We need a ring-mounted ultrasonic scanner for the dissimilar-metal weld on steam generator collectors. Our crews want a few minutes beside the collector, then to run the scan from outside. So it has to go together in gloved hands without tools. No piece may be over 4 kg or longer than 1 m, and the whole kit stays under 20 kg without its umbilical. We'll need three sets a year. It's premium kit, and a lost shift costs us far more than a better part.

The collector stands upright and stays connected at both ends. We may clamp only on a clean band of the upper pipe, 560 mm outside, give or take 5 mm. Just below, the pipe widens through a cone, at about 40 degrees to the horizontal, to a straight body of 1,100 mm. Touching the cone is fine. Measured from the middle of our band, the straight body starts 265 mm down and the weld's centre is 470 mm down. We want a full turn plus a few degrees of overlap at 75 mm/s along the weld, 65 mm of travel across it, and the position along the weld known to 1 mm. The payload is our transmit and receive arrays on one wedge, 0.5 kg together. It has to press with 30 N, with water under it, on a surface that wanders 3 mm. Some jobs add a second probe in line with the first.

If the drive dies, someone must be able to free it and push it round by hand. The operator holds a stop button. Our control case gives 24 V at 5 A and talks CAN. Our own machine shop will build these; nobody there welds aluminium, and there is no furnace.

**Design reasoning**

## What the collector asks for

The ring closes round a pipe with no free end and hangs there by friction. At the 20 kg limit that is 196 N. The working load is small: 30 N on wet steel at a friction of 0.3 drags with 9 N, or 5 N m about the pipe, and two probes make 10 N m. The hard case is a wedge that catches on a weld bead while the motor pushes on. That case sizes the carriage and the holder.

## Where the track goes, and how it splits

| Choice | Option | At the brief's limits | Result |
|---|---|---|---|
| Track | On the 560 pipe | Arm hangs 470 mm to the weld | About 5.6 times the flex of a 264 mm arm |
| | Wide ring beside the cone | Probe hangs about 264 mm below it | Chosen |
| Split | Halves / thirds | 1,200 / 1,039 mm long | Over 1 m |
| | Quarters | 849 mm across the track's corners | Chosen |
| Orbit drive | Friction wheel | 117 N at 0.2 wet needs 585 N of pressure | Can slip |
| | Rack and pinion | Positive | Chosen |

Each frame is a quarter of a cone. A small arc for the clamps stands 180 mm above a track of 600 mm radius, and three 15 mm rods join them. Rods screwed between flat plates need no welding.

## Holding on and closing up

Three M10 clamp screws, 120 degrees apart, press rubber pads on the pipe. A 4 N m twist gives about 2,000 N each (4 / (0.2 × 0.01)). At a friction of 0.3 the three hold 1,800 N, nine times the weight. Three more screws bear on the cone and stop the frame from rocking. They reach 62 mm from the rods' axes to a cone 59 mm off; a 39 degree cone would be out of reach, so their spindles must be longer.

Eight toggle latches close the ring. With plain handles, an over-eager 8 N m on the clamps would make 4 kN per pad and 4 / √3 = 2.3 kN in a small-ring latch, which is rated at 2.5 kN, and the ring could spring open in the crew's hands. So the clamps' handles slip at 4 N m, which leaves 2 / √3 = 1.2 kN in a latch. The joints also bend by an estimated 47 N m. A latch only pulls, so a hardened 12 mm spigot under each small joint takes the bending: 47,000 / 170 mm³ = 277 MPa, where hardened 420 yields above 1,000 MPa. On the track, two 5 mm dowels lie almost level with the latch's pull.

The cone screws have yellow handles that slip at 0.5 N m. Plain ones would let 3 N m through, or 1,500 N a screw, and push the ring up with 3 × 1,500 × cos 40° = 3.4 kN, past the clamps' 1.8 kN. At 0.5 N m that is 0.6 kN, or 1.1 kN if the screws' domed tips, which hardly rub, let them push twice as hard. Whether that still steadies the frame when a wedge catches is to be tested.

The rods behind the cone screws are 6061 like the others. At 1,500 N they would see 1,500 × 287 / 4 / 331 mm³ = 325 MPa if their ends pivot freely, which is past the yield of 6061. With the handles that slip, even twice the expected push gives only 108 MPa.

## Running on two vees

The track's outer edge is one 90 degree vee. The rack under it carries the other on its bore, 28 mm further in. Four steel rollers grip the pair. The probe hangs up to 299 mm below, so end play in a roller grows about tenfold there (299 / 28). Shims under the circlips take it out at assembly, and eccentric studs close the rollers on the vees.

The inner rollers sit in a jaw. Two hand knobs let it slide 11 mm open, and the carriage comes off the closed ring with its setting kept. I estimate 1,300 N on the worst bearing if a wedge catches at the rated torque and 1,950 N at the peak, against 2,360 N static.

## Turning, and getting free

A 20 W gearmotor gives 2.8 N m on a pinion of 24 mm pitch radius. That is 117 N at the rack and 69 N m about the pipe, rated at 65, against 10 N m of probe drag. The ring has 592 teeth, 148 per quarter, so the pitch carries on across the joints.

The motor sits in a sprung rocker. At the drive's peak of 100 N m the rack turns it out with 169 × 17.5 + 61 × 38 = 5.3 N m, and the 85 N spring holds it in with 85 × 63.5 = 5.4 N m. That is a thin margin, less than a spring's tolerance, so the driver's 2 A limit must come down, and the spring's hold then be tested; at the rated 117 N the rack's share is only 3.7 N m. Four turns of a star knob draw the pinion 4.7 mm out of teeth that overlap by 4 mm. The ring lies level, so this axis needs no brake.

A separate sprung wheel with a 1,000-line encoder rolls on the track and measures travel free of gear backlash.

## Moving across the weld

A bar on a size 12 ball rail carries the holders. An 8 × 1.5 mm screw at 600 rpm moves it at 15 mm/s. The motor's 0.13 N m at 30% efficiency gives 160 N, rated at 100, against about 15 N of weight and 9 N of drag. The shallow thread locks itself, so the bar stays up when power is cut. Rubber buffers leave 75 mm of travel.

## Keeping the wedge on the steel

Each holder has a ball slide with 25 mm of travel and two springs of 0.49 N/mm. At 10 mm of travel they are squeezed 31 mm: 2 × 0.49 × 31 = 30 N. Roll and pitch pivots give 10 degrees each way. There are two holders. With one probe the empty one comes off; for two they move to holes 136 mm apart.

## What the main pieces are made of

| Pieces | Material | Process, and what it asks |
|---|---|---|
| Track arcs, racks | 6061-T6 | Laser blanks; vees and teeth routed in one set-up |
| Small arcs | 6061-T6 | Laser cut, drilled in a jig |
| Rods | 6061-T6 | Sawn on the slant, tapped |
| Blocks, carriage, housing, bar, holders | 6061-T6 | Milled; inside corners keep a cutter's radius |
| Clamp spindles | 420, bought hardened and tempered | Turned; no furnace needed |
| Rollers, studs, lead screw, pinion | 303 | Turned; pinion hobbed |
| Clamp nuts, thrust pieces, lead nut | Phosphor bronze | Milled or turned |
| Clamp feet and guides | Acetal | Milled; laser cut |
| Driver boxes, motor cap | PA12 | Printed in nylon powder |
| Wedge halves, barrier | Polystyrene, cork | Milled; laser cut |

Three sets a year pay for no moulds. Latches, handles, motors, rails, bearings, sensors, arrays and plugs are bought.

## Cables and water

One 28 mm conduit carries everything to the carriage. Its fitting is split and its bracket slotted, so finished probe leads go in from the side. Probe cables and water tubes share a sleeve, with 365 mm of it between cover and bar for a 255 mm span at full stroke. Each motor has a driver board in a gasketed box.

## Assembly and service

In the shop, frames are built from the track arc up. The dowel holes of the spigot blocks are drilled and reamed together with their arcs while the ring is closed, so each block stays with its arc.

On site, the crew latches the frames round the pipe, tightens the clamps and then the cone screws until their handles slip, and sets the carriage on the track. The index module drops on two dowels under a lever and plugs in. The holders go on by wing screws.

## Against the brief

- **Piece length under 1 m:** met, about 860 mm with a latch's loop out.
- **Mass:** 15.5 to 17.7 kg in all and at most 3.4 kg a piece, by estimate, without the relay's box, CAN module and crosspiece named below; to be weighed.
- **A few minutes beside the collector:** to be timed on a mock-up.
- **Gloved hands:** not shown; the M8 plugs' screw rings are only 10.5 mm wide and may need larger grips, to be tried in the crew's gloves.
- **Scan from outside:** not shown; the umbilical is drawn about 4 m long, and the buyer has to say what length it needs.
- **Payload of 0.5 kg:** met; it is part of the 15 N that the index screw lifts, against a rating of 100 N.
- **560 ± 5 mm pipe:** met; the pads open to 572.
- **Weld 470 mm below the band, 65 mm across:** met; the wedge's centre covers 431 to 505 mm, so the ring may hang up to 3 mm too high or 7 mm too low.
- **Full turn with overlap:** met, 370 degrees.
- **75 mm/s:** met by rating; 9 degrees/s is 86 mm/s at the weld.
- **Position to 1 mm:** missed until a CAN module or the control case reads the measuring encoder. Then it is to be tested, as the wheel crosses four joints and a CAN module would report it late: 10 ms at 75 mm/s is 0.75 mm.
- **30 N:** missed at full index. At the nominal position it is 30 N, or 27 N where the surface drops 3 mm. At full index, play and flex leave about 25 N, and 22 N with the same drop. The pressure springs need at least 8 N more preload, which makes 38 N at the nominal position; as that also bends the ring further, their size has to be worked out, and the buyer has to say whether the wedge may press that hard.
- **3 mm of wander:** 10 mm inward in hand at nominal, about 5 mm expected at full index. Springs that press there with 33 N instead of 25 N could raise the give from 5 mm to 5 × 33 / 25 = 6.6 mm, which leaves 3.4 mm; to be tested.
- **Water under the wedge:** channels provided; coupling to be tested.
- **Second probe:** missed. Both fit, but the lower wedge's centre then covers 456 to 531 mm below the band, so the top 18 mm of the weld's range is out of its reach. The upper wedge, 136 mm higher, never comes over that range, and the sleeve holds cables and water for one wedge only. Both holders must sit side by side along the weld, on a crosspiece held by wing screws, with a sleeve and conduit for two sets; the load on the bar's rail has to be worked out.
- **No tools:** met with one probe; the upper holder's flush screw for two probes needs a hex key, until the crosspiece does away with it.
- **Pushing round by hand:** met; the pinion comes 0.7 mm clear of the rack.
- **Stop button:** missed. The button is there, but it cuts the drives only through a two-channel relay, and the brief promises none in the control case. The relay must come with the kit, in a box at the umbilical's plug; its wiring and the box's lead to the control case have to be worked out. Both axes home again after a stop.
- **24 V, 5 A, CAN:** met for both drives, 45 W or 1.9 A, but missed for the zero sensor and the measuring encoder. They need inputs of their own at the control case, or a CAN module in the relay's box that reads them; the kit must bring that module, which has to be chosen by how soon it reports.
- **Three a year, no welding, no furnace:** met.
- **Price:** not costed.

Weak spots: a catch at the motor's peak torque takes the track's vee to about its limit, so the orbit driver's lower current limit has to be worked out for the vee too. The jaw opens towards the collector, and its nuts would touch the cone with the ring about 5 mm low; they must be flatter or the jaw's travel shorter, and that gap needs checking on a mock-up. Without an orbit brake, the scanner is not for horizontal pipes.

Open points, none of them in the model that follows yet:

- **Hold up its release:** pressure springs, stop relay, CAN module, orbit current limit, cone spindles, jaw gap, umbilical length.
- **Hold up two-probe jobs only:** crosspiece, larger sleeve and conduit.

design.py (build123d, millimetres) builds the pieces and their assembly, and ends with product, the parts list, where each made piece names the folder of its shop programs. Its other words: bodies: what moves as one, the first standing still; joins: how the copies of a body hold; joints: a tree, each at 0 in the pose drawn; stops: copies that meet at the end of a range; couples: gears, screws, belts and cables; followers: pushed along until they touch; springs: their two ends; cables: drawn only; order: each copy with the way it comes from, and how far; show: about six seconds of the product at work; stands: false if it is held, hung or bolted down; mounted: what a wall, door or bench holds; yearly: how many are made in a year; spec: the ratings, loads, sizes and flows of such a product; drives: what moves each axis; tools: tool points with their payload; tolerances: datums, sizes and fits that matter, by piece. Part 1 of 5:

FILE: design.py
"""Ring-mounted ultrasonic weld scanner: four latched frames, an orbiting carriage, an index bar and two probe holders."""
import functools
import math

from build123d import *


# ---------------------------------------------------------------- frames: x points to the middle of a frame
RING_Z = 400  # underside of the track above the floor
PLATE = 6  # both arcs
RISE = 180  # between the two arcs
TRACK_R, TRACK_BORE_R, TRACK_END_R = 600, 550, 531
SMALL_R, SMALL_BORE_R, SMALL_END_R = 367, 300, 346
SMALL_Z = PLATE + RISE
VEE_LAND = 1  # tip of the 90 degree running edges
EDGE_BREAK = 0.3  # on the arcs and the index bar, which are handled and too long to tumble
RACK_T, RACK_BORE_R = 8, 572
MODULE, RING_TEETH, PINION_TEETH, BACKLASH, ROOT_R = 2, 592, 24, 0.24, 0.85
PITCH_R = MODULE * RING_TEETH / 2
RACK_SCREW_R = 585
RACK_SCREW_ANGLES = [(k - 3.5) * 90 / 8 for k in range(8)]
RACK_DOWEL_ANGLES = [-32.5, -11.5, 3.5, 23.5]
RACK_PILOT, RACK_SLOT = RACK_DOWEL_ANGLES[2], (5.5, 4.05)  # one dowel has a round hole in the rack, the others slots
RACK_END_R, RACK_END_ANGLES = 583, (-44, 44)  # a screw from below holds each end of a rack
MIDDLE_HOLE_D = 3  # marks the middle of a large arc, in line with the rack's screws
ROD_D, ROD_ANGLES, ROD_LOW_R, ROD_HIGH_R = 15, (-30, 0, 30), 570, 346
ROD_SLOPE = math.degrees(math.atan2(RISE, ROD_LOW_R - ROD_HIGH_R))
ROD_L = math.hypot(RISE, ROD_LOW_R - ROD_HIGH_R)
ROD_SCREW_DEEP, ROD_SCREW_SHALLOW = 8, -5  # from the middle of a rod's end, toward its thick side
HANDLE_PITCH, HANDLE_H = 120, 38
TRACK_LATCH_R, SMALL_LATCH_R = 555, 323  # where the latches cross the joints
JOINT_L, JOINT_W, JOINT_H, JOINT_WEB, JOINT_GAP = 18, 47, 14, 4.5, 29
JOINT_DOWEL_Y, JOINT_DOWEL_Z, JOINT_SCREW_Y, JOINT_STEP = 19, 8.5, 7.5, 1
JOINT_SLOT, JOINT_SLOT_DEEP = (6, 5.05), 12  # the inner dowel only sets the height
SPIGOT_D, SPIGOT_L, SPIGOT_OUT, SPIGOT_Z = 12, 35, 16, 8.5
SPLICE_L, SPLICE_W, SPLICE_H, SPLICE_SEAT = 30, 30, 18, 14.5  # its blocks
SPLICE_SCREWS = [(x, y) for x in (-6, -24) for y in (-10, 10)]
SPLICE_DOWELS = [(-SPLICE_L / 2, y) for y in (-10, 10)]  # they hand 47 N m on to the arc, at 120 MPa
DOWEL_D, DOWEL_SEAT = 5, 6  # the hardened dowels of splice blocks and bosses
SPLICE_REAM = DOWEL_D - 0.02  # reamed through arc and block together, with the blocks screwed on and the ring closed
LATCH_FRONT, LATCH_BASE_T, LATCH_PIVOT_Z = 5, 2.5, 13
LATCH_SWING, LATCH_BY_CLAMP = 130, 110  # two bails meet a clamp body first
LATCH_HOLES = [(x, y) for x in (0, -11) for y in (-18, 18)]
TRUNNION_X, BAIL_Z, BAIL_Y, BAIL_WIRE = -22, 9, 11.5, 5
KEEPER_T, KEEPER_W, KEEPER_HOOK, KEEPER_HOLES = 2.5, 26, 24, [(-9, 0), (-19, 0)]
TRACK_SETBACK, SMALL_SETBACK = JOINT_L + 1, 1  # of latch and keeper from the joint
PIPE_R = 280
CLAMP_BACK, CLAMP_FRONT, CLAMP_LEG, CLAMP_W, CLAMP_H = 357, 314, 290, 82, 22
CLAMP_AXIS_Z, CLAMP_SCREW = 14.5, (336, 30)
NUT_X, NUT_T, NUT_W = 324, 10, 32
CLAMP_POCKETS, CLAMP_SKIN = ([(308, 23), (329, 23), (329, 38), (316, 38), (308, 30)], [(342.5, 23), (354, 23), (351.5, 32), (342.5, 38)]), 3  # they save weight
FOOT_FRONT, FOOT_BACK, FOOT_W, FOOT_H, FOOT_LIFT = 284, 308, 40, 29, 0.3
GUIDE_FRONT, GUIDE_T, GUIDE_SCREWS = 292, 3, [(299, -14), (299, 14)]
GUIDE_TOP = FOOT_LIFT + GUIDE_T
PAD_D, PAD_T = 25, 6
THRUST_FLANGE, THRUST_D, THRUST_L = 3, 15, 18
THRUST_FLAT_X, THRUST_FLAT_Y, THRUST_FLAT_W = 4, 5, 4  # the spot face on which its pin hole starts
SPINDLE_END_D, SPINDLE_TIP, SPINDLE_SHANK, SPINDLE_GROOVE = 8, 18, 18, 14  # the groove lies near the tip, so that the full journal takes the pad's side load
CLAMP_THREAD, STEADY_THREAD = 101, 66
TEE_L, TEE_H, TEE_HUB, TEE_CLUTCH = 80, 39, 17, (28, 20, 36)  # the slipping clutch: its diameter, bottom and top
BOSS_D, BOSS_L, BOSS_OFFSET, BOSS_ALONG, STEADY_PLAY = 20, 28, 16, 8, 14
SADDLE_L, SADDLE_H, SADDLE_T = 50, 14, 11.5  # the boss's foot on its rod
SADDLE_SCREWS, SADDLE_DOWELS, SADDLE_DOWEL_Y = (-17.5, 17.5), (-9, 9), BOSS_OFFSET - ROD_D / 2 - DOWEL_SEAT
FLAG_W, FLAG_H, FLAG_ANGLES = 12, 14, (RACK_SCREW_ANGLES[5], RACK_DOWEL_ANGLES[3])
FLAG_PITCH = 2 * RACK_SCREW_R * math.sin(math.radians(FLAG_ANGLES[1] - FLAG_ANGLES[0]) / 2)
# place on the ring, fittings at the small arc's (left, right) end, clamp's angle, steadying screw's (rod, side)
FRAMES = {"A": (90, ("latch", "keeper"), -30, (0, -1)), "B": (180, ("keeper", "keeper"), 0, (30, 1)),
          "C": (270, ("keeper", "latch"), 30, None), "D": (0, ("latch", "latch"), None, (-30, -1))}

# ---------------------------------------------------------------- carriage: origin on the track's lower outer edge, x outward
CARRIAGE_ANGLE = 52
BLOCK_X0, BLOCK_X1, BLOCK_Y, BLOCK_Z0, BLOCK_Z1, BLOCK_WALL = -2.5, 46, 55, 8, 98, 4
BLOCK_FLOOR = BLOCK_X0 + BLOCK_WALL  # the rocker's stop
MOTOR_X = PITCH_R + MODULE * PINION_TEETH / 2 - TRACK_R
MOTOR_Z = 4.5  # the gearhead's face
ORBIT_MOTOR = dict(d=26, gear=33, can=47, encoder=8, boss=12, shaft=6, out=20, pcd=20, thread=3)
INDEX_MOTOR = dict(d=22, gear=26, can=34, encoder=8, boss=10, shaft=4, out=13.5, pcd=17, thread=2.5)
SHAFT_FLAT = 0.5
PINION_TOP, PINION_W, PINION_HUB_D, PINION_HUB_L = -0.5, 8, 16, 7
PINION_HOLES, PINION_HOLE_D, PINION_HOLE_R = 6, 8, 13  # they save weight
ROCKER_R, ROCKER_Z0, ROCKER_SWING, ROCKER_STOP_X = 17, 0.5, 7.2, 52  # lifted out, it meets the cover
NOSE_X, NOSE_Y, NOSE_H, NOSE_LIP, NOSE_SLOT, NOSE_NECK = 45.5, 8, 16, 3, 11, 6  # the rocker's T-slot, in which the knob's stud pulls
PIVOT_X, PIVOT_Y, PIVOT_Z = 9.5, 38, 36  # near the teeth's line of action, so that they part freely
PIVOT_D, PIVOT_L, PIVOT_SEAT, PIVOT_THREAD = 8, 16, 4, 11  # the shoulder is sunk in a seat, which keeps bending off its neck
BUSH_D, BUSH_L, BUSH_RIM, BUSH_FLANGE = 10, 7.5, 15, 1
EYE_RELIEF = 0.2  # off each eye's height: with the shoulder's 0.1 over, rocker and cross arms have 0.3 of end play
ROCKER_SPRING_Y, ROCKER_SPRING_X, ROCKER_LUG_T, SPRING_SEAT = -25.5, (9, 55), 6, 2
KNOB_X, KNOB_Z, KNOB_TAB, KNOB_BORE, KNOB_DEEP, KNOB_PIN_Z = 68, 27, 16, 6, 12, 5
KNOB_THREAD, KNOB_NECK, KNOB_COLLAR, KNOB_COLLAR_T, KNOB_PLAY = 8, 5, 10, 3, 0.5  # screwed home, the stud's collar stands free of the rocker
LEVER_Y, LEVER_Z, TONGUE_X, TONGUE_Y, TONGUE_Z = 38, 85, 32, 28, 38
TONGUE_DOWEL_D, TONGUE_DOWEL_Y, TONGUE_DOWEL_Z = 6, 48, (44, 90)
TONGUE_LIFT, TONGUE_PLAY = 4, 0.2  # the tongue slides in over its dowels, then drops on them
TONGUE_TOP, SLEEVE_D, SLEEVE_BORE, SLEEVE_L = BLOCK_X1 - TONGUE_LIFT - 0.3, 9, 6.2, 33
COVER_FLOOR, COVER_BOSS, COVER_TOP, COVER_FLANGE = 50, 62, 74, 8
HUMP_Y, HUMP_TOP, HUMP_R, HUMP_WALL = 38, 56, 35, 4  # the cover's round hump
SEAM_W, SEAM_DEEP, SEAM_Z = 1.5, 1.5, KNOB_Z + 12  # it runs from under the knob to the hump's rim
COVER_SCREWS, COVER_VENT = [(-50.5, 30), (49.5, 30), (23, 78)], (28, 32)
BRIDGE_Y, BRIDGE_Z, BRIDGE_PITCH, BRIDGE_H, BRIDGE_GAP = -50.5, 66, 34, 18, 13  # it pinches the sleeve, and takes its pull
BRACKET_T, BRACKET_Y, BRACKET_W, CONDUIT_X, CONDUIT_D = 5, -103, 44, 76, 28
CONDUIT_HOLE = 25.5  # for an M25 conduit fitting
BRACKET_LEGS, BRACKET_SLOT = (45, 60), 16  # the finished leads and their sleeve go in through the slot
SENSOR_Y, SENSOR_Z, SENSOR_X, SENSOR_L = -38, 16, -8.5, 22  # 1.5 to 2.7 off the flag
MOTOR_LEAD, SENSOR_LEAD = (10, 86), (24, SENSOR_Z)  # x and z of the cable holes in the block's sides
LINER_BORE, LINER_D, LINER_L = 5, 7, 23  # keeps the motor's lead off the edge of its hole as the rocker swings
LEAD_NICHE = 7  # the bay's wall steps back, and gives that lead room to bend
ROLLER_D, ROLLER_BODY_D, ROLLER_H, ROLLER_GROOVE_Z, ROLLER_APEX, ROLLER_Y = 38, 32, 23.5, 20, 16, 50.5
# 6001, 2360 N static. At full index the worst one carries 470 N in a scan, 1300 on a wedge caught at the rated orbit and 1950 at its peak
ROLLER_BEARING = dict(bore=12, d=28, w=8, inner=17.1, land=23.7)
SCREW_BEARING = dict(bore=6, d=15, w=5, inner=8.9, land=12.6)  # 696
ROLLER_WEB, ROLLER_SEAT = 5, ROLLER_BEARING["d"] - 0.01
STUD_COLLAR, STUD_FLANGE, STUD_SEAT, STUD_PILOT, ECCENTRIC, WASHER_T = 1.5, 20, 10, 3, 0.75, 1.6
CIRCLIP = dict(groove=11.5, slot=1.1, t=1, lug=3.3, back=1.8, gap=2.4)  # DIN 471 12 x 1
SHIM_BORE, SHIM_D, SHIM_T = ROLLER_BEARING["bore"] + 0.06, 18, 0.1  # DIN 988 12 x 18
OUTER_ROLLER_X = math.sqrt((TRACK_R + VEE_LAND / 2 + ROLLER_APEX + 0.02) ** 2 - ROLLER_Y ** 2) - TRACK_R
INNER_ROLLER_X = math.sqrt((RACK_BORE_R - VEE_LAND / 2 - ROLLER_APEX - 0.02) ** 2 - ROLLER_Y ** 2) - TRACK_R
BASE_TOP = PLATE / 2 - ROLLER_GROOVE_Z - STUD_COLLAR
JAW_TOP, JAW_T = -RACK_T / 2 - ROLLER_GROOVE_Z - STUD_COLLAR, 8
PILLAR_X, PILLAR_Y = 34.5, 38
BASE_SCREWS = [(x, y) for x in (OUTER_ROLLER_X, 40) for y in (-ROLLER_Y, ROLLER_Y)]  # through the fixed studs and the pillars
JAW_SCREWS, JAW_KNOBS = ([(x, -y), (x, y)] for x, y in ((4, 28), (28, 24)))
JAW_TRAVEL, JAW_BUSH_D, JAW_KNOB_D, JAW_KNOB_THREAD = 11, 8, 22, (-16.5, -6.5)
BOX_L, BOX_W, BOX_H, BOX_WALL, BOX_END, BOX_X, LID_T = 98, 32, 25, 2.5, 5, 64, 3
LID_PANEL, LID_PANEL_H = (-41, 26, -13, 13), 3
GASKET_T, LID_GAP, LID_POST_D, LID_RIB = 3, 2, 3.6, 7  # four posts stop the lid with the foam squeezed by a third
BOARD_L, BOARD_W, BOARD_T, BOARD_Z, BOARD_SCREW_X, BOX_GLAND_Z = 82, 26, 1.6, 6, 37, 18
BOARD_PLUG_X, BOARD_PLUG_Z, SEAL_BORE, SEAL_CORD, SEAL_SEAT = 29.5, 14, 4, 2, 1.5
LID_SCREWS = [(x, y) for x in (-45, 45) for y in (-12, 12)]

# ---------------------------------------------------------------- index module: as the carriage, turned on until x passes through the probe
MODULE_ANGLE = 20
BAR_X0, BAR_X1, BAR_Y, BAR_W, BAR_Z0, BAR_Z1 = 29, 43, -90, 30, -182, 126
BAR_X = (BAR_X0 + BAR_X1) / 2
HOLDER_HOLES = [-51 - 20 * k for k in range(6)]
TANDEM_HOLES = -40, -176  # for a wedge in each fork, which asks 134 between the holders
# Two size 12 carriages of 3920 N static take the wedge's moments as a couple: 0.4 of their rating at the rated orbit, 0.6 at its peak
INDEX_RAIL = dict(w=12, h=8, length=145, pitch=25, sink=4.5, top=13, gap=3, wide=27, long=34.7, steel=21.7, holes=(15, 20), deep=3.5)
HOLDER_RAIL = dict(w=9, h=6.5, length=65, pitch=40, sink=3.5, top=10, gap=2, wide=20, long=39.9, steel=29.9, holes=(16, 15), deep=3)  # 6.3 of its 18.6 N m at the stop
INDEX_RAIL_Z, INDEX_CARRIAGE_Z = 53, (3, 38)
RAIL_SEAT, PLATE_RIB, SHOULDER_PLAY = 1, 2, 0.06  # play a side; screws hold rail, carriages and plate in a scan, and the shoulders if a wedge catches
HOUSING_X0, HOUSING_DECK, HOUSING_X1 = -1, 27.5, BAR_X1 - RAIL_SEAT + INDEX_RAIL["top"]
HOUSING_Y0, HOUSING_Y1, HOUSING_Z0, HOUSING_Z1, HOUSING_WALL, LEDGE_W = -134, -60, -14, 63, 7, 8
INDEX_PLATE_T, CABLE_WALL, SUNK_HEAD = 5, 12, 2
BAY_FLOOR, BAY_Y0, BAY_Y1 = HOUSING_X0 + 2.5, HOUSING_Y0 + CABLE_WALL + 2, HOUSING_Y1 - HOUSING_WALL  # the index motor's bay
MODULE_SOCKET, CABLE_WAY_X = (HOUSING_Y0 + CABLE_WALL / 2, 40), 13  # the leads go down inside the wall, out of the dog's lane
INDEX_PLATE_SCREWS = [*[(HOUSING_Y0 + 3.5, z) for z in (2, MODULE_SOCKET[1] - 11, MODULE_SOCKET[1] + 11)], *[(HOUSING_Y1 - 3.5, z) for z in (2, 55)]]
JOURNAL_D, SCREW_SEAT = SCREW_BEARING["bore"], 2 * SCREW_BEARING["w"]
SCREW_X, SCREW_D, SCREW_LEAD, SCREW_THREAD, SCREW_JOURNAL = 15, 8, 1.5, 97, 20
SCREW_NUT_T, SCREW_NUT_PITCH, SCREW_END_D = 3, 0.75, 5
MOUNT_Z, MOUNT_T, MOUNT_SCREW_Y = 16, 4, 14.5  # the index motor's plate
CAP_D, CAP_TOP, CAP_ROOF, CAP_CORD, CAP_EAR, CAP_EAR_T = 26, 99, 3, 1.5, 10, 4  # the index motor's cap
CAP_SEAL_Z, CAP_SCREW_Y, DRAIN_D = MOUNT_Z + MOUNT_T + INDEX_MOTOR["gear"], HOUSING_Y1 - HOUSING_WALL / 2 - BAR_Y, 4
COUPLING_D, COUPLING_L, COUPLING_Z, COUPLING_STEP, COUPLING_SCREWS = 12, 15, SCREW_SEAT + SCREW_NUT_T + 1, 6.3, (3, 11)
RETAINER_T, RETAINER_SCREWS = 2, [(-8, -8), (8, 8)]
LEAD_NUT_Z, LEAD_NUT_L, LEAD_NUT_W, LEAD_NUT_SCREW_Y = -32, 14, 24, 8
BUFFER_D, BUFFER_H, BUFFER_Y, BUFFER_Z, DOG_T, DOG_Z = 21, 14, -117, (-24, 80), 8, 60.5
DOG_X, DOG_W, DOG_L, DOG_SEAT = 37, 10, 18, 1.5  # its flat side covers the home sensor's face
HOME_GAP, HOME_FLOAT = 0.8, 0.5  # set with a feeler gauge; on ferritic steel the sensor is sure of 1.4
HOME_X, HOME_L, HOME_W, HOME_T, HOME_SCREWS, HOME_SINK = DOG_X - DOG_W / 2 - HOME_GAP, 20, 8, 6, (-15, -7), 3
INDEX_RANGE = [DOG_Z - BUFFER_Z[1] + (BUFFER_D + DOG_T) / 2, DOG_Z - BUFFER_Z[0] - (BUFFER_D + DOG_T) / 2]
ADAPTER_T, ADAPTER_Z0, ADAPTER_NECK_Z, ADAPTER_Z1 = 8, 8, 61, 96
ADAPTER_SCREWS = [(x, z) for x in (7, 21) for z in (16, 30)]
GUARD_Y1, GUARD_Z0, GUARD_T, GUARD_SCREWS = -24, -9, 4, (22, 55)
TYRE_BORE, TYRE_CORD, WHEEL_Y, ENCODER_Z, ENCODER_L, ENCODER_PCD = 20, 2, -40, 8.6, 22, 14
WHEEL_D = TYRE_BORE + 2 * TYRE_CORD
WHEEL_X = math.sqrt((TRACK_R + WHEEL_D / 2) ** 2 - WHEEL_Y ** 2) - TRACK_R
LEAF_T, LEAF_W, LEAF_X, LEAF_SCREWS = 0.6, 18, 25, (46, 56)
BUNDLE_D, BAR_CLIP, TIE_BORES = 14, (-100, -101), (13, 8.5)
M8_NOSE, M8_FLANGE, M8_TAIL, M8_ELBOW, M8_ARM, M8_LENGTH = 7, 2.5, 7, 15, 24, 30  # M8 x 1 connectors, IEC 61076-2-104

# ---------------------------------------------------------------- probe holder: as the index module, z from its clamp screw
WELD_R, PRESS_TRAVEL, SWING = 550, 25, 10
GIMBAL_X, SOLE = -46, 14  # the sole stands 10 inside the weld's radius when it is free
HOLDER_Y, HOLDER_W, HOLDER_LUG_Y = BAR_Y + BAR_W / 2 + 5, 40, -60.5
HOLDER_X0, HOLDER_STOP_IN, HOLDER_STOP_OUT, HOLDER_SEAT, HOLDER_X1 = -36, -25, 30, 39, 47
HOLDER_RAIL_X, HOLDER_CARRIAGE_X = HOLDER_STOP_OUT - 0.5 - HOLDER_RAIL["length"] / 2, HOLDER_STOP_OUT - PRESS_TRAVEL - HOLDER_RAIL["long"] / 2
SPRING_ROD_Y, SPRING_ROD_Z, SPRING_ROD_L, EAR_T, EAR_Z = -65, 15.5, 80, 6, 11
SLIDER_Y, SLIDER_T = HOLDER_Y + HOLDER_RAIL["top"], 5.5
CROSS_W, CROSS_H, CROSS_KNOB_Y, CROSS_LUG = 16, PIVOT_L - 2 * BUSH_FLANGE - EYE_RELIEF, -36, 8
CROSS_DOWELS, CROSS_SLOT_END, CROSS_LUG_END = (-50, -26.5), -47.5, -22  # they take the wedge's drag, and the wing screw only clamps
YOKE_W, YOKE_H, YOKE_TOP = 12, PIVOT_SEAT + PIVOT_THREAD, -PIVOT_L / 2
FORK_GAP, FORK_W, FORK_L, FORK_BRIDGE, PIN_Z, STOP_PIN = 62, 12, 78, 6, -78, 14
FORK_Y = (FORK_GAP + FORK_W) / 2
NOTCH_DEEP, NOTCH_WALL = 3, 4  # each arm lies in a close notch of the yoke
BUTTON_D, BUTTON_L, BUTTON_SHANK, BUTTON_FIT = 8, 5, 10, 5.03
WEDGE_W, WEDGE_L, WEDGE_ANGLE, WEDGE_TOP, WEDGE_LEDGE = 61, 80, 15, 16, 14
ROOF_ANGLE = 6  # the two beams cross about 34 mm deep in the steel
BARRIER_T, BARB_Y, INSERT_L, PROBE_INSERT_L = 3, 15, 10, 6
SERRATIONS, SERRATION_DEEP = [-10 + 5 * k for k in range(5)], 1.5  # they scatter the sole's echo
BARB_Z, CHANNEL_W, CHANNEL_DEEP, CHANNEL_Y = (WEDGE_L - WEDGE_LEDGE) / 2, 3, 1.2, 26.5
PROBE_Y, PROBE_HOLES = 14.5, [(x, y) for x in (-26, 26) for y in (-8.5, 8.5)]
PRESS_SPRING = dict(wire=0.8, outer=7, active_coils=31, free_length=79, fitted_length=HOLDER_SEAT - HOLDER_STOP_IN - EAR_T)  # two give 30 N on the weld, 44 N at the stop
# 85 N hold the pinion in mesh against the peak orbit; with the teeth tip on tip the spring yields, at 200 N on the pinion
ROCKER_SPRING = dict(wire=1.8, outer=13, active_coils=13, free_length=63, fitted_length=ROCKER_SPRING_X[1] - ROCKER_SPRING_X[0])

# ---------------------------------------------------------------- features
PITCHES = {2: 0.4, 2.5: 0.45, 3: 0.5, 4: 0.7, 5: 0.8, 6: 1, 8: 1.25, 10: 1.5}
CLEARANCE = {2: 2.4, 2.5: 2.9, 3: 3.4, 4: 4.5, 5: 5.5, 6: 6.6}
LEAD_IN, POINT = 0.3, math.tan(math.radians(31))
PX, MX, PY, MY, PZ, MZ = (1, 0, 0), (-1, 0, 0), (0, 1, 0), (0, -1, 0), (0, 0, 1), (0, 0, -1)
LOW = (Align.CENTER, Align.CENTER, Align.MIN)
CUT = Mode.SUBTRACT
HOLES = []  # every hole made so far, for the drilling programs


def polar(r, angle, z=0):
    return r * math.cos(math.radians(angle)), r * math.sin(math.radians(angle)), z


def aim(at, way):
    """A place whose z points along way."""
    return Plane(at, z_dir=way).location


def outline(plane, corners):
    """A sketch through corners (u, v) or (u, v, radius)."""
    with BuildSketch(plane) as shape:
        Polygon(*[c[:2] for c in corners], align=None)
        for c in corners:
            if len(c) > 2 and c[2]:
                fillet(shape.vertices().sort_by_distance((c[0], c[1], 0))[0], c[2])
    return shape.sketch


def rect(u0, u1, v0, v1, r=0):
    return [(u0, v0, r), (u1, v0, r), (u1, v1, r), (u0, v1, r)]


def both_sides(half):
    """Corners on the +v side, and their mirror image."""
    return [*half, *[(c[0], -c[1], *c[2:]) for c in reversed(half)]]


def prism(axis, low, high, corners, mode=Mode.ADD):
    """Extrudes corners along an axis; they are (y, z) for X, (x, z) for Y and (x, y) for Z."""
    plane, way = {"X": (Plane.YZ.offset(low), PX), "Y": (Plane.XZ.offset(-low), PY), "Z": (Plane.XY.offset(low), PZ)}[axis]
    extrude(outline(plane, corners), amount=high - low, dir=way, mode=mode)


def turned(points, mode=Mode.ADD):
    """Revolves points (diameter, z) about z."""
    revolve(outline(Plane.XZ, [(d / 2, *rest) for d, *rest in points]), Axis.Z, mode=mode)


def hole(steps, way, places, **data):
    """Cuts a hole of steps (diameter, depth) along way at each place."""
    with BuildPart() as cutter:
        turned([(0, 0), *steps])
    add([aim(at, way) * cutter.part for at in places], mode=CUT)
    HOLES.extend(dict(data, at=tuple(at), way=tuple(way), mouth=steps[0][0]) for at in places)


def drilled(d, depth, way, *places, through=True):
    end = [(d, depth + 0.01), (0, depth + 0.01)] if through else [(d, depth), (0, depth + POINT * d / 2)]
    hole([(d, 0), *end], way, places, kind="drill", d=d, depth=depth, through=through)


def sunk(m, depth, way, *places):
    """Clearance and countersink for an ISO 10642 screw."""
    d, head = CLEARANCE[m], 2.24 * m
    hole([(head, 0), (d, (head - d) / 2), (d, depth + 0.01), (0, depth + 0.01)], way, places, kind="sink", d=d, depth=depth, through=True)


def eased(d, way, *places):
    """Breaks the edge at the mouth of a hole."""
    hole([(d + 2 * EDGE_BREAK, 0), (0, d / 2 + EDGE_BREAK)], way, places, kind="ease", d=d, depth=EDGE_BREAK, through=False)


def tapped(m, depth, way, *places, through=False, pitch=None):
    pitch = pitch or PITCHES[m]
    core, drill_depth = round(m - pitch, 2), depth + 2 * pitch
    end = [(0, depth + 0.01)] if through else [(core, depth), (core, drill_depth), (0, drill_depth + POINT * core / 2)]
    hole([(m, 0), (m, depth + 0.01 * through), *end], way, places, kind="tap", d=m, pitch=pitch, depth=depth, through=through)


def reamed(d, depth, way, *places, through=True):
    """An H7 hole with its lead-in."""
    core = round(d - 0.2, 1)
    end = [(0, depth + 0.01)] if through else [(core, depth), (core, depth + 0.6), (0, depth + 0.6 + POINT * core / 2)]
    hole([(d + 2 * LEAD_IN, 0), (d, LEAD_IN), (d, depth + 0.01 * through), *end], way, places, kind="ream", d=d, depth=depth, through=through)


def recessed(d, depth, way, *places, fit=False):
    """A flat-bottomed counterbore, or a bored seat with its lead-in."""
    mouth = [(d + 2 * LEAD_IN, 0), (d, LEAD_IN)] if fit else [(d, 0)]
    hole([*mouth, (d, depth), (0, depth)], way, places, kind="bore" if fit else "recess", d=d, depth=depth, through=False)


def slotted(plane, length, width, depth, *places):
    """Round-ended slots along the plane's x, cut against its normal."""
    with BuildSketch(plane) as slots:
        with Locations(*places):
            SlotOverall(length, width)
    extrude(slots.sketch, amount=-depth, mode=CUT)


def rims(part, axis):
    """The edges of a part's first and last face along an axis."""
    faces = part.faces().filter_by(axis).sort_by(axis)
    return faces[0].edges() + faces[-1].edges()


def spots(place, points, z=0):
    """Points (x, y) of a fitting that stands at place."""
    return [tuple((place * Pos(x, y, z)).position) for x, y in points]


def toothed(teeth, module):
    """The outline of an involute pinion with a tooth on +x."""
    pitch = module * teeth / 2
    base, root, tip = pitch * math.cos(math.radians(20)), pitch - 1.25 * module, pitch + module
    involute = lambda r: math.degrees(math.tan(math.acos(base / r)) - math.acos(base / r))
    half = lambda r: 90 / teeth + involute(pitch) - involute(max(r, base))
    with BuildSketch() as wheel:
        with BuildLine():
            for k in range(teeth):
                flanks = [[polar(r, k * 360 / teeth + side * half(r))[:2] for r in (root, base, pitch, (pitch + tip) / 2, tip)] for side in (-1, 1)]
                for flank in flanks:
                    Line(*flank[:2])
                    Spline(*flank[1:])
                RadiusArc(flanks[0][-1], flanks[1][-1], -tip)
                RadiusArc(flanks[1][0], polar(root, (k + 1) * 360 / teeth - half(root))[:2], -root)
        make_face()
    return wheel.sketch


# ---------------------------------------------------------------- places on a frame; side is +1 for its left end, -1 for its right
def at_end(side, r, back, z=0):
    """A place r out along a joint and back from it, with x toward the joint."""
    return Rot(0, 0, 45 * side) * Pos(r, -side * back, z) * Rot(0, 0, 90 * side)


def track_fitting(kind):
    return at_end(-1, TRACK_LATCH_R, TRACK_SETBACK + LATCH_FRONT, PLATE) if kind == "latch" else at_end(1, TRACK_LATCH_R, TRACK_SETBACK, PLATE)


def small_fitting(kind, side):
    return at_end(side, SMALL_LATCH_R, SMALL_SETBACK + LATCH_FRONT * (kind == "latch"), PLATE)


def track_block(side):
    return at_end(side, TRACK_LATCH_R, 0, PLATE)


def small_block(side):
    return at_end(side, SMALL_LATCH_R, 0) * Rot(180, 0, 0)  # under the small arc


def rod_place(angle):
    return Rot(0, 0, angle) * Pos((ROD_LOW_R + ROD_HIGH_R) / 2, 0, PLATE + RISE / 2) * Rot(0, ROD_SLOPE, 0)


JOINT_SCREWS, BLOCK_DOWEL = [(-JOINT_L / 2, y) for y in (-JOINT_SCREW_Y, JOINT_SCREW_Y)], (-JOINT_L / 2, 0)
CLAMP_SCREWS = [(CLAMP_SCREW[0], y) for y in (-CLAMP_SCREW[1], CLAMP_SCREW[1])]
CARRIAGE = Rot(0, 0, CARRIAGE_ANGLE) * Pos(TRACK_R, 0, RING_Z)
INDEX = Rot(0, 0, CARRIAGE_ANGLE + MODULE_ANGLE) * Pos(TRACK_R, 0, RING_Z)


# ---------------------------------------------------------------- frames
def quadrant(r0, r1, high):
    with BuildPart() as ring:
        revolve(outline(Plane.XZ.rotated((0, 0, -45)), rect(r0, r1, 0, high)), Axis.Z, 90)
    return ring.part


def end_points(side, points):
    return [(*tuple(at_end(side, r, back).position)[:2], *rest) for r, back, *rest in points]


def round_near(part, points, radius):
    """Blends the upright edges nearest to points."""
    upright = part.edges().filter_by(Axis.Z)
    fillet([upright.sort_by_distance((x, y, PLATE / 2))[0] for x, y in points], radius)


def make_large_arc():
    """The track: its outer edge is the vee that the outer rollers run on."""
    flank = (PLATE - VEE_LAND) / 2
    with BuildPart() as arc:
        section = [(TRACK_BORE_R, 0), (TRACK_R - flank, 0), (TRACK_R, flank), (TRACK_R, PLATE - flank), (TRACK_R - flank, PLATE), (TRACK_BORE_R, PLATE)]
        revolve(outline(Plane.XZ.rotated((0, 0, -45)), section), Axis.Z, 90)
        for side in (-1, 1):  # the seats of latch and keeper
            prism("Z", 0, PLATE, end_points(side, [(TRACK_END_R, 0), (TRACK_END_R, 60, 25), (TRACK_BORE_R, 96), (TRACK_BORE_R + 5, 0)]))
            round_near(arc, end_points(side, [(TRACK_BORE_R - 7, 84)]), 25)
        chamfer(rims(arc, Axis.Z).filter_by(lambda e: e.center().length < RACK_SCREW_R), EDGE_BREAK)  # all but the vee's
        sunk(4, PLATE, MZ, *[polar(RACK_SCREW_R, a, PLATE) for a in RACK_SCREW_ANGLES])
        drilled(MIDDLE_HOLE_D, PLATE, MZ, (RACK_SCREW_R, 0, PLATE))
        reamed(3.98, PLATE, MZ, *[polar(RACK_SCREW_R, a, PLATE) for a in RACK_DOWEL_ANGLES], *[at for side in (-1, 1) for at in spots(track_block(side), [BLOCK_DOWEL])])
        sunk(4, PLATE, PZ, *[polar(ROD_LOW_R - e, a) for a in ROD_ANGLES for e in (ROD_SCREW_DEEP, ROD_SCREW_SHALLOW)])
        tapped(4, PLATE, MZ, *spots(track_fitting("latch"), LATCH_HOLES), *spots(track_fitting("keeper"), KEEPER_HOLES),
               *spots(track_block(1), JOINT_SCREWS), *spots(track_block(-1), JOINT_SCREWS), *[polar(RACK_END_R, a, PLATE) for a in RACK_END_ANGLES], through=True)
    return arc.part


def tooth_gap():
    """Corners of one gap of the rack, on +x; with 592 teeth the flanks are straight. The root is one round."""
    slope, width = math.radians(20), math.pi * MODULE / 4 + BACKLASH / 2
    half = lambda r: width + (r - PITCH_R) * math.tan(slope)
    centre = PITCH_R + (ROOT_R / math.cos(slope) - width) / math.tan(slope)
    foot, top = centre - ROOT_R * math.sin(slope), PITCH_R + MODULE + 0.5
    return [(top, -half(top)), (foot, -half(foot)), (centre - ROOT_R, 0), (foot, half(foot)), (top, half(top))]


def make_rack(teeth=True):
    """Teeth outside, the inner rollers' vee inside"""
    flank = (RACK_T - VEE_LAND) / 2
    with BuildPart() as rack:
        section = [(RACK_BORE_R + flank, 0), (PITCH_R + MODULE, 0), (PITCH_R + MODULE, RACK_T), (RACK_BORE_R + flank, RACK_T), (RACK_BORE_R, RACK_T - flank), (RACK_BORE_R, flank)]
        revolve(outline(Plane.XZ.rotated((0, 0, -45)), section), Axis.Z, 90)
        if teeth:
            gap = tooth_gap()
            with BuildSketch() as cutter:
                with BuildLine():
                    Polyline(gap[1], gap[0], gap[4], gap[3])
                    ThreePointArc(*gap[1:4])
                make_face()
            with BuildSketch(mode=Mode.PRIVATE) as gaps:
                with PolarLocations(0, RING_TEETH // 4 + 1, -45, 90, endpoint=True):
                    add(cutter.sketch)
            extrude(gaps.sketch, amount=RACK_T, mode=CUT)
        tapped(4, RACK_T, MZ, *[polar(RACK_SCREW_R, a, RACK_T) for a in RACK_SCREW_ANGLES], through=True)
        sunk(4, RACK_T, PZ, *[polar(RACK_END_R, a) for a in RACK_END_ANGLES])
        reamed(4, RACK_T, MZ, polar(RACK_SCREW_R, RACK_PILOT, RACK_T))
        slotted(Plane.XY.offset(RACK_T), *RACK_SLOT, RACK_T, *[Location(polar(RACK_SCREW_R, a), a + 90) for a in RACK_DOWEL_ANGLES if a != RACK_PILOT])
    return rack.part


def small_arc(frame):
    _, fittings, clamp, _ = FRAMES[frame]
    with BuildPart() as arc:
        add(quadrant(SMALL_BORE_R, SMALL_R, PLATE))
        for side in (-1, 1):  # the ends narrow to the latch's width
            prism("Z", 0, PLATE, end_points(side, [(SMALL_END_R, -1), (SMALL_END_R, 48, 30), (SMALL_R + 3, 104), (SMALL_R + 3, -1)]), CUT)
            round_near(arc, end_points(side, [(SMALL_R - 8, 77)]), 30)
        chamfer(rims(arc, Axis.Z), EDGE_BREAK)
        sunk(4, PLATE, MZ, *[polar(ROD_HIGH_R + e, a, PLATE) for a in ROD_ANGLES for e in (ROD_SCREW_DEEP, ROD_SCREW_SHALLOW)])
        for side, kind in zip((1, -1), fittings):
            tapped(4, PLATE, MZ, *spots(small_fitting(kind, side), LATCH_HOLES if kind == "latch" else KEEPER_HOLES),
                   *spots(small_block(side), SPLICE_SCREWS, -PLATE), through=True)
            reamed(SPLICE_REAM, PLATE, MZ, *spots(small_block(side), SPLICE_DOWELS, -PLATE))
        if clamp is not None:
            drilled(CLEARANCE[6], PLATE, MZ, *spots(Rot(0, 0, clamp), CLAMP_SCREWS, PLATE))
    return arc.part


def make_small_arc_a():
    return small_arc("A")


def make_small_arc_b():
    return small_arc("B")


def make_small_arc_c():
    return small_arc("C")


def make_small_arc_d():
    return small_arc("D")


def rod(handle, boss=False):
    """Along x, both ends mitred to lie flat on the arcs."""
    level = Rot(0, -ROD_SLOPE, 0)
    with BuildPart() as bar:
        Cylinder(ROD_D / 2, ROD_L + 2 * ROD_D, rotation=(0, 90, 0))
        Box(2 * ROD_L, 2 * ROD_D, RISE, rotation=(0, -ROD_SLOPE, 0), mode=Mode.INTERSECT)
        for end in (-1, 1):
            way = tuple((level * Pos(0, 0, end)).position)
            seat = lambda e: tuple((level * Pos(end * ((ROD_LOW_R - ROD_HIGH_R) / 2 - e), 0, -end * RISE / 2)).position)
            tapped(4, 11, way, seat(ROD_SCREW_DEEP))
            tapped(4, 8, way, seat(ROD_SCREW_SHALLOW), through=True)
        if handle:
            tapped(5, ROD_D, MY, *[(x, ROD_D / 2, 0) for x in (-HANDLE_PITCH / 2, HANDLE_PITCH / 2)], through=True)
        if boss:  # on the neutral axis, and through, so that the boss goes on either side
            tapped(5, ROD_D, MY, *[(x - BOSS_ALONG, ROD_D / 2, 0) for x in SADDLE_SCREWS], through=True)
            reamed(DOWEL_D, ROD_D, MY, *[(x - BOSS_ALONG, ROD_D / 2, 0) for x in SADDLE_DOWELS])
    return bar.part


def make_middle_rod():
    return rod(False)


def make_side_rod():
    return rod(True)


def make_steadying_middle_rod():
    """The steadying screw's handle slips at 0.5 N m; even twice the push expected of that bends the rod with only 108 MPa."""
    return rod(False, boss=True)


def make_steadying_side_rod():
    return rod(True, boss=True)


def joint_block():
    """On the track, dowelled to its arc; the latch's bail pulls between its cheeks."""
    with BuildPart() as block:
        prism("Z", 0, JOINT_H, [(0, -JOINT_W / 2), (0, JOINT_W / 2), (-JOINT_L, JOINT_W / 2, 2), (-JOINT_L, -JOINT_W / 2, 2)])
        prism("X", -JOINT_L, 0, rect(-JOINT_GAP / 2, JOINT_GAP / 2, JOINT_WEB, JOINT_H), CUT)
        for side in (-1, 1):
            prism("X", -JOINT_L, 0, rect(*sorted((side * JOINT_DOWEL_Y, side * JOINT_W / 2)), JOINT_H - JOINT_STEP, JOINT_H), CUT)
        drilled(CLEARANCE[4], JOINT_WEB, MZ, *[(x, y, JOINT_WEB) for x, y in JOINT_SCREWS])
        reamed(4, JOINT_WEB, MZ, (*BLOCK_DOWEL, JOINT_WEB))
    return block.part


def make_pin_block():
    with BuildPart() as block:
        add(joint_block())
        reamed(4.98, JOINT_L, MX, *[(0, y, JOINT_DOWEL_Z) for y in (-JOINT_DOWEL_Y, JOINT_DOWEL_Y)])
    return block.part


def make_socket_block():
    with BuildPart() as block:
        add(joint_block())
        reamed(5.03, JOINT_L, MX, (0, -JOINT_DOWEL_Y, JOINT_DOWEL_Z))
        slotted(Plane.YZ, *JOINT_SLOT, JOINT_SLOT_DEEP, (JOINT_DOWEL_Y, JOINT_DOWEL_Z))
    return block.part


def splice_block(bore):
    """Under a small arc's end; two dowels, pressed in through the arc, keep its place and take the joint's moment"""
    with BuildPart() as block:
        prism("Z", 0, SPLICE_H, both_sides([(0, SPLICE_W / 2), (-SPLICE_L, SPLICE_W / 2, 2)]))
        drilled(CLEARANCE[4], SPLICE_H, MZ, *[(x, y, SPLICE_H) for x, y in SPLICE_SCREWS])
        recessed(7.5, SPLICE_H - SPLICE_SEAT, MZ, *[(x, y, SPLICE_H) for x, y in SPLICE_SCREWS])
        reamed(SPLICE_REAM, DOWEL_SEAT + 0.5, PZ, *[(x, y, 0) for x, y in SPLICE_DOWELS], through=False)
        reamed(bore, SPLICE_L, MX, (0, 0, SPIGOT_Z))
    return block.part


def make_spigot_block():
    return splice_block(SPIGOT_D - 0.02)


def make_spigot_socket():
    return splice_block(SPIGOT_D + 0.03)


def make_clamp_body():
    w, leg = CLAMP_W / 2, FOOT_W / 2 + 0.3
    with BuildPart() as body:
        prism("Z", 0, CLAMP_H, both_sides([(CLAMP_BACK, w, 18), (CLAMP_FRONT, w, 10), (CLAMP_FRONT - 8, w - 8, 8), (CLAMP_LEG, w - 8, 3), (CLAMP_LEG, leg, 1), (CLAMP_FRONT, leg, 3.2)]))
        prism("Z", 0, CLAMP_H, both_sides([(NUT_X + 22, 11, 3.2), (NUT_X + NUT_T + 0.1, 11), (NUT_X + NUT_T + 0.1, NUT_W / 2 + 3.5, 3.2), (NUT_X - 0.1, NUT_W / 2 + 3.5, 3.2)]), CUT)
        prism("X", CLAMP_FRONT - 4, CLAMP_BACK, rect(-leg, leg, 0, GUIDE_TOP + 0.2), CUT)  # the foot's tail runs here
        for corners in CLAMP_POCKETS:
            for side in (-1, 1):
                prism("Z", 0, CLAMP_H - CLAMP_SKIN, [(x, side * y, 3.2) for x, y in corners], CUT)
        drilled(10.5, CLAMP_BACK - CLAMP_FRONT, MX, (CLAMP_BACK, 0, CLAMP_AXIS_Z))
        tapped(6, 12, PZ, *[(x, y, 0) for x, y in CLAMP_SCREWS])
    return body.part


def make_clamp_nut():
    """Lies loose in the body's window; its lower edge on the foot's tail keeps it from turning."""
    with BuildPart() as nut:
        prism("Z", 0, NUT_T, rect(GUIDE_TOP + 0.2 - CLAMP_AXIS_Z, CLAMP_H - CLAMP_AXIS_Z, -NUT_W / 2, NUT_W / 2, 1))
        tapped(10, NUT_T, MZ, (0, 0, NUT_T), through=True)
    return nut.part


FOOT_PIN, THRUST_X = (FOOT_BACK - SPINDLE_GROOVE, 4.7), PIPE_R + PAD_T
GROOVE_D, GROOVE_W = 6, 4  # of the spindle: its pin only pulls the foot back


def make_clamp_foot():
    with BuildPart() as foot:
        prism("Y", -FOOT_W / 2, FOOT_W / 2, [(FOOT_FRONT, FOOT_LIFT), (FOOT_BACK, FOOT_LIFT), (FOOT_BACK, CLAMP_H), (FOOT_BACK - 4, FOOT_H, 2), (FOOT_FRONT, FOOT_H, 1)])
        for side in (-1, 1):  # clears the radii between the body's legs
            prism("Z", 0, FOOT_H, [(FOOT_BACK, side * (FOOT_W / 2 - 3)), (FOOT_BACK, side * FOOT_W / 2), (FOOT_BACK - 3, side * FOOT_W / 2)], CUT)
        recessed(PAD_D + 0.4, THRUST_X + THRUST_FLANGE - FOOT_FRONT, PX, (FOOT_FRONT, 0, CLAMP_AXIS_Z))
        recessed(THRUST_D, THRUST_L - THRUST_FLANGE + 0.3, PX, (THRUST_X + THRUST_FLANGE, 0, CLAMP_AXIS_Z))
        drilled(SPINDLE_END_D + 0.5, FOOT_BACK - THRUST_X - THRUST_L, MX, (FOOT_BACK, 0, CLAMP_AXIS_Z))
        prism("Z", FOOT_LIFT, GUIDE_TOP, rect(GUIDE_FRONT, FOOT_BACK, -FOOT_W / 2, FOOT_W / 2), CUT)
        tapped(4, 10.5, PZ, *[(x, y, GUIDE_TOP) for x, y in GUIDE_SCREWS])
        drilled(3, FOOT_H - GUIDE_TOP, PZ, (*FOOT_PIN, GUIDE_TOP))
    return foot.part


def make_foot_guide():
    """Still 15 mm between the body's legs at the end of the travel, so that the foot cannot turn."""
    with BuildPart() as tail:
        prism("Z", 0, GUIDE_T, both_sides([(CLAMP_BACK, FOOT_W / 2, 2), (GUIDE_FRONT + 0.2, FOOT_W / 2)]))
        sunk(4, GUIDE_T, PZ, *[(x, y, 0) for x, y in GUIDE_SCREWS])
    return tail.part


THRUST_BORE, THRUST_FLOOR, THRUST_PIN_Z = SPINDLE_END_D + 0.2, FOOT_BACK - SPINDLE_TIP - THRUST_X, FOOT_PIN[0] - THRUST_X
THRUST_PROFILE = [(THRUST_D - 1, THRUST_L), (THRUST_D - 0.1, THRUST_L - 0.45), (THRUST_D - 0.1, THRUST_FLANGE), (PAD_D, THRUST_FLANGE), (PAD_D, 0)]


def make_thrust_piece():
    """Takes the spindle's thrust straight to the pad, so that the foot only guides"""
    with BuildPart() as piece:
        turned([(0, THRUST_FLOOR), (THRUST_BORE, THRUST_FLOOR), (THRUST_BORE, THRUST_L), *THRUST_PROFILE, (0, 0)])
        slotted(Plane.YZ.offset(THRUST_D / 2), 2 * THRUST_FLAT_W, THRUST_FLAT_W, THRUST_D / 2 - THRUST_FLAT_X, (THRUST_FLAT_Y + THRUST_FLAT_W / 2, THRUST_PIN_Z))
        drilled(3, THRUST_FLAT_X + THRUST_D / 2, MX, (THRUST_FLAT_X, FOOT_PIN[1], THRUST_PIN_Z))
    return piece.part


def make_clamp_pad():
    with BuildPart() as pad:
        Cylinder(PAD_D / 2, PAD_T, align=LOW)
    return pad.part


def spindle(thread, tip):
    """M10 from z = 0 to thread, then the handle's shank; from cold-drawn bar."""
    d, top = SPINDLE_END_D, thread + SPINDLE_SHANK
    low, high = -SPINDLE_GROOVE - GROOVE_W / 2, -SPINDLE_GROOVE + GROOVE_W / 2
    start = [(0, -tip), (d - 1, -tip), (d, 0.5 - tip), (d, low), (GROOVE_D, low), (GROOVE_D, high), (d, high), (d, 0), (9, 0), (10, 0.5)] if tip else [(0, 0), (d, 0), (10, 1)]
    with BuildPart() as screw:
        turned([*start, (10, thread - 0.5), (9, thread), (d, thread), (d, top - 0.5), (d - 1, top), (0, top)])
        drilled(3, d, MY, (0, d / 2, thread + SPINDLE_SHANK / 2))
    return screw.part

def make_clamp_spindle():
    """Of 1.4021 bar that is bought quenched and tempered (QT800), as the whole ring hangs on these three."""
    return spindle(CLAMP_THREAD, SPINDLE_TIP)


def make_steadying_spindle():
    return spindle(STEADY_THREAD, 0)


def make_steadying_boss():
    """Two screws hold its saddle on the rod, and two dowels take the thrust"""
    mouth = BOSS_OFFSET - math.sqrt(ROD_D ** 2 - CLEARANCE[5] ** 2) / 2 + 0.1
    with BuildPart() as boss:
        Cylinder(BOSS_D / 2, BOSS_L)
        chamfer(boss.edges().filter_by(GeomType.CIRCLE), 1)
        with BuildSketch(Plane.XY.offset(-SADDLE_H / 2)) as foot:
            Circle(BOSS_D / 2)
            Rectangle(SADDLE_L, SADDLE_T, align=(Align.CENTER, Align.MIN))
            fillet(foot.vertices().filter_by(lambda v: abs(v.Y) < 0.01), 3.2)
        extrude(foot.sketch, amount=SADDLE_H)
        with Locations((0, BOSS_OFFSET, 0)):
            Cylinder(ROD_D / 2, SADDLE_L, rotation=(0, 90, 0), mode=CUT)
        tapped(10, BOSS_L, MZ, (0, 0, BOSS_L / 2), through=True)
        drilled(CLEARANCE[5], mouth, MY, *[(x, mouth, 0) for x in SADDLE_SCREWS])
        reamed(DOWEL_D - 0.02, mouth - SADDLE_DOWEL_Y, MY, *[(x, mouth, 0) for x in SADDLE_DOWELS], through=False)
    return boss.part


def make_zero_flag():
    with BuildPart() as flag:
        prism("Z", 0, FLAG_H, rect(-FLAG_W / 2, FLAG_W / 2, -FLAG_PITCH / 2 - 7, FLAG_PITCH / 2 + 7, 2))
        for y in (-15, 15):
            prism("X", -FLAG_W / 2, FLAG_W / 2, rect(y - 5, y + 5, 4, FLAG_H), CUT)
        recessed(FLAG_W - 4, FLAG_H - 3, PZ, *[(0, y, 0) for y in (-26, 0, 26)])  # they save weight
        sunk(4, FLAG_H, MZ, (0, -FLAG_PITCH / 2, FLAG_H))
        reamed(3.98, FLAG_H, MZ, (0, FLAG_PITCH / 2, FLAG_H))
    return flag.part


# ---------------------------------------------------------------- carriage
def face_screws(motor):
    return [polar(motor["pcd"] / 2, a)[:2] for a in (0, 120, 240)]


def make_drive_block():
    bay_y, side = 18, BLOCK_Y - 9
    niche = [(bay_y, MOTOR_LEAD[1] - LEAD_NICHE, 2), (bay_y + LEAD_NICHE, MOTOR_LEAD[1] - 1, 6), (bay_y + LEAD_NICHE, BLOCK_Z1 - BLOCK_WALL, 6)]
    with BuildPart() as block:
        prism("X", BLOCK_X0, BLOCK_X1, rect(-BLOCK_Y, BLOCK_Y, BLOCK_Z0, BLOCK_Z1, 2))
        bay = [(-side, 0), (side, 0), (side, PIVOT_Z, 5.5), (bay_y, PIVOT_Z, 2), *niche, (-side, BLOCK_Z1 - BLOCK_WALL, 5.5)]
        prism("X", BLOCK_FLOOR, BLOCK_X1, bay, CUT)  # motor and rocker
        prism("Z", BLOCK_Z0, PIVOT_Z, [(BLOCK_FLOOR, bay_y), (BLOCK_X1, bay_y), (BLOCK_X1, side), (BLOCK_FLOOR, side, 4.2)], CUT)  # the rocker's eye
        wall, ledge = TONGUE_Y - TONGUE_PLAY, TONGUE_Z - TONGUE_PLAY
        prism("X", TONGUE_X, BLOCK_X1, [(wall, PIVOT_Z - 6), (side, PIVOT_Z - 6), (side, ledge), (BLOCK_Y, ledge), (BLOCK_Y, BLOCK_Z1), (wall, BLOCK_Z1)], CUT)
        y0, y1, y2, z0, z1, z2 = bay_y + BLOCK_WALL, PIVOT_Y - 7, BLOCK_Y - BLOCK_WALL, PIVOT_Z + BLOCK_WALL, PIVOT_Z + 23, MOTOR_LEAD[1] - 9
        prism("X", BLOCK_X0, TONGUE_X - BLOCK_WALL, [(y0, z0, 4.2), (y1, z0, 4.2), (y1, z1, 3), (y2, z1, 5.5), (y2, z2, 5.5), (y0, z2, 5.5)], CUT)  # saves weight
        prism("X", BLOCK_FLOOR, BLOCK_X1, rect(3 - BLOCK_Y, 0, BRIDGE_Z - 12, BRIDGE_Z + 12, 5.5), CUT)  # as does the thinner wall between the bridge's screws
        prism("X", BLOCK_FLOOR - 1.5, BLOCK_FLOOR, rect(-side, bay_y, PIVOT_Z + BLOCK_WALL, BLOCK_Z1 - BLOCK_WALL, 5.5), CUT)  # and the thinner floor behind the motor
        tapped(4, 10, MX, *[(BLOCK_X1, y, z) for y, z in COVER_SCREWS], *[(BLOCK_X1, BRIDGE_Y, BRIDGE_Z + s * BRIDGE_PITCH / 2) for s in (-1, 1)])
        tapped(6, 14, MX, (TONGUE_X, LEVER_Y, LEVER_Z))
        reamed(TONGUE_DOWEL_D - 0.02, 10.5, MX, *[(TONGUE_X, TONGUE_DOWEL_Y, z) for z in TONGUE_DOWEL_Z], through=False)
        tapped(8, BLOCK_WALL, PX, (BLOCK_X0, SENSOR_Y, SENSOR_Z), through=True, pitch=1)
        tapped(5, 13, PZ, *[(x, y, BLOCK_Z0) for x, y in BASE_SCREWS])
        recessed(PIVOT_D, PIVOT_SEAT, PZ, (PIVOT_X, PIVOT_Y, PIVOT_Z), fit=True)
        tapped(6, PIVOT_THREAD + 2, PZ, (PIVOT_X, PIVOT_Y, PIVOT_Z + PIVOT_SEAT))
        drilled(6.75, BLOCK_Y - bay_y, MY, (MOTOR_LEAD[0], BLOCK_Y, MOTOR_LEAD[1]))
        tapped(8, 10, MY, (MOTOR_LEAD[0], BLOCK_Y, MOTOR_LEAD[1]))
        tapped(8, BLOCK_Y - side, PY, (SENSOR_LEAD[0], -BLOCK_Y, SENSOR_LEAD[1]), through=True)
    return block.part


def make_motor_rocker():
    """Carries the orbit motor. The spring presses its flat on the block's floor, with the pinion in mesh; the knob can only pull it out"""
    top, flat, nose, eye, e = PIVOT_Z - (PIVOT_L - CROSS_H) / 2, BLOCK_FLOOR - MOTOR_X, NOSE_X - MOTOR_X, PIVOT_X - MOTOR_X, BUSH_RIM / 2
    seat, lug_end = ROCKER_SPRING_X[0] - MOTOR_X, ROCKER_SPRING_Y - NOSE_H / 2
    face, back = seat + SPRING_SEAT, seat + SPRING_SEAT - ROCKER_LUG_T
    with BuildPart() as rocker:
        prism("Z", ROCKER_Z0, top, [(flat, -ROCKER_R, 10), (ROCKER_R, -ROCKER_R, 12), (ROCKER_R, ROCKER_R, 12), (flat, ROCKER_R, 10)])
        lug = [(flat, -11, 5), (back, -19, 5), (back, lug_end, 1), (face, lug_end, 1), (face, -ROCKER_R, 3.2)]
        prism("Z", top - NOSE_H, top, [(flat, 0), *lug, (nose, -ROCKER_R, 1), (nose, NOSE_Y, 1), (ROCKER_R, NOSE_Y, 3.2), (ROCKER_R, 12), (5, ROCKER_R), (0, ROCKER_R)])
        arm = [(ROCKER_R, 17, 8), (eye + e, 29, 8), (eye + e, PIVOT_Y + e, e - 0.1), (eye - e, PIVOT_Y + e, e - 0.1), (eye - e, 24), (flat, ROCKER_R)]
        prism("Z", top - CROSS_H, top, [(flat, 0), (ROCKER_R, 0), *arm])
        for high, front in ((NOSE_SLOT, nose - NOSE_LIP), (NOSE_NECK, nose)):
            prism("Y", -ROCKER_R, ROCKER_R, rect(ROCKER_R, front, KNOB_Z - high / 2, KNOB_Z + high / 2), CUT)
        recessed(ORBIT_MOTOR["d"] + 0.4, top - MOTOR_Z, MZ, (0, 0, top))
        reamed(ORBIT_MOTOR["boss"] + 0.02, MOTOR_Z - ROCKER_Z0, MZ, (0, 0, MOTOR_Z))
        reamed(BUSH_D, CROSS_H, MZ, (eye, PIVOT_Y, top))
        sunk(ORBIT_MOTOR["thread"], MOTOR_Z - ROCKER_Z0, PZ, *[(x, y, ROCKER_Z0) for x, y in face_screws(ORBIT_MOTOR)])
        recessed(ROCKER_SPRING["outer"] + 0.5, SPRING_SEAT + 3.5, MX, (face + 3.5, ROCKER_SPRING_Y, KNOB_Z))
    return rocker.part


KNOB_HOOK, KNOB_RUN = NOSE_X - NOSE_LIP - KNOB_PLAY - KNOB_X, (ROCKER_STOP_X + KNOB_PLAY - KNOB_X, -1)
KNOB_PROFILE = [(KNOB_BORE - 1, KNOB_DEEP - 1), (KNOB_BORE, KNOB_DEEP - 1.5), (KNOB_BORE, KNOB_RUN[1]), (KNOB_THREAD - 1.4, KNOB_RUN[1]), (KNOB_THREAD, KNOB_RUN[1] - 0.7), (KNOB_THREAD, KNOB_RUN[0]),
                (KNOB_NECK, KNOB_RUN[0]), (KNOB_NECK, KNOB_HOOK), (KNOB_COLLAR, KNOB_HOOK), (KNOB_COLLAR, KNOB_HOOK - KNOB_COLLAR_T)]


def make_knob_stud():
    """z = 0 where the star knob seats on the cover; backed off four turns, its collar has lifted the pinion clear of the rack"""
    with BuildPart() as stud:
        turned([(0, KNOB_PROFILE[0][1]), *KNOB_PROFILE, (0, KNOB_PROFILE[-1][1])])
        drilled(2, KNOB_BORE, MY, (0, KNOB_BORE / 2, KNOB_PIN_Z))
    return stud.part


def make_pinion():
    """z = 0 under the hub; a tooth and the flat's set screw point to -x"""
    bore = ORBIT_MOTOR["shaft"] + 0.02
    with BuildPart() as pinion:
        extrude(Plane.XY.offset(PINION_HUB_L) * toothed(PINION_TEETH, MODULE), amount=PINION_W, dir=PZ)
        turned([(0, 0), (PINION_HUB_D - 1, 0), (PINION_HUB_D, 0.5), (PINION_HUB_D, PINION_HUB_L), (0, PINION_HUB_L)])
        Cylinder(bore / 2, PINION_HUB_L + PINION_W, align=LOW, mode=CUT)
        drilled(PINION_HOLE_D, PINION_W, MZ, *[polar(PINION_HOLE_R, 360 * k / PINION_HOLES, PINION_HUB_L + PINION_W) for k in range(PINION_HOLES)])
        tapped(4, PINION_HUB_D / 2 - 2, PX, (-PINION_HUB_D / 2, 0, PINION_HUB_L / 2), through=True)
        tapped(4, PINION_HUB_D / 2 - 2, PY, (0, -PINION_HUB_D / 2, PINION_HUB_L / 2), through=True)
    return pinion.part
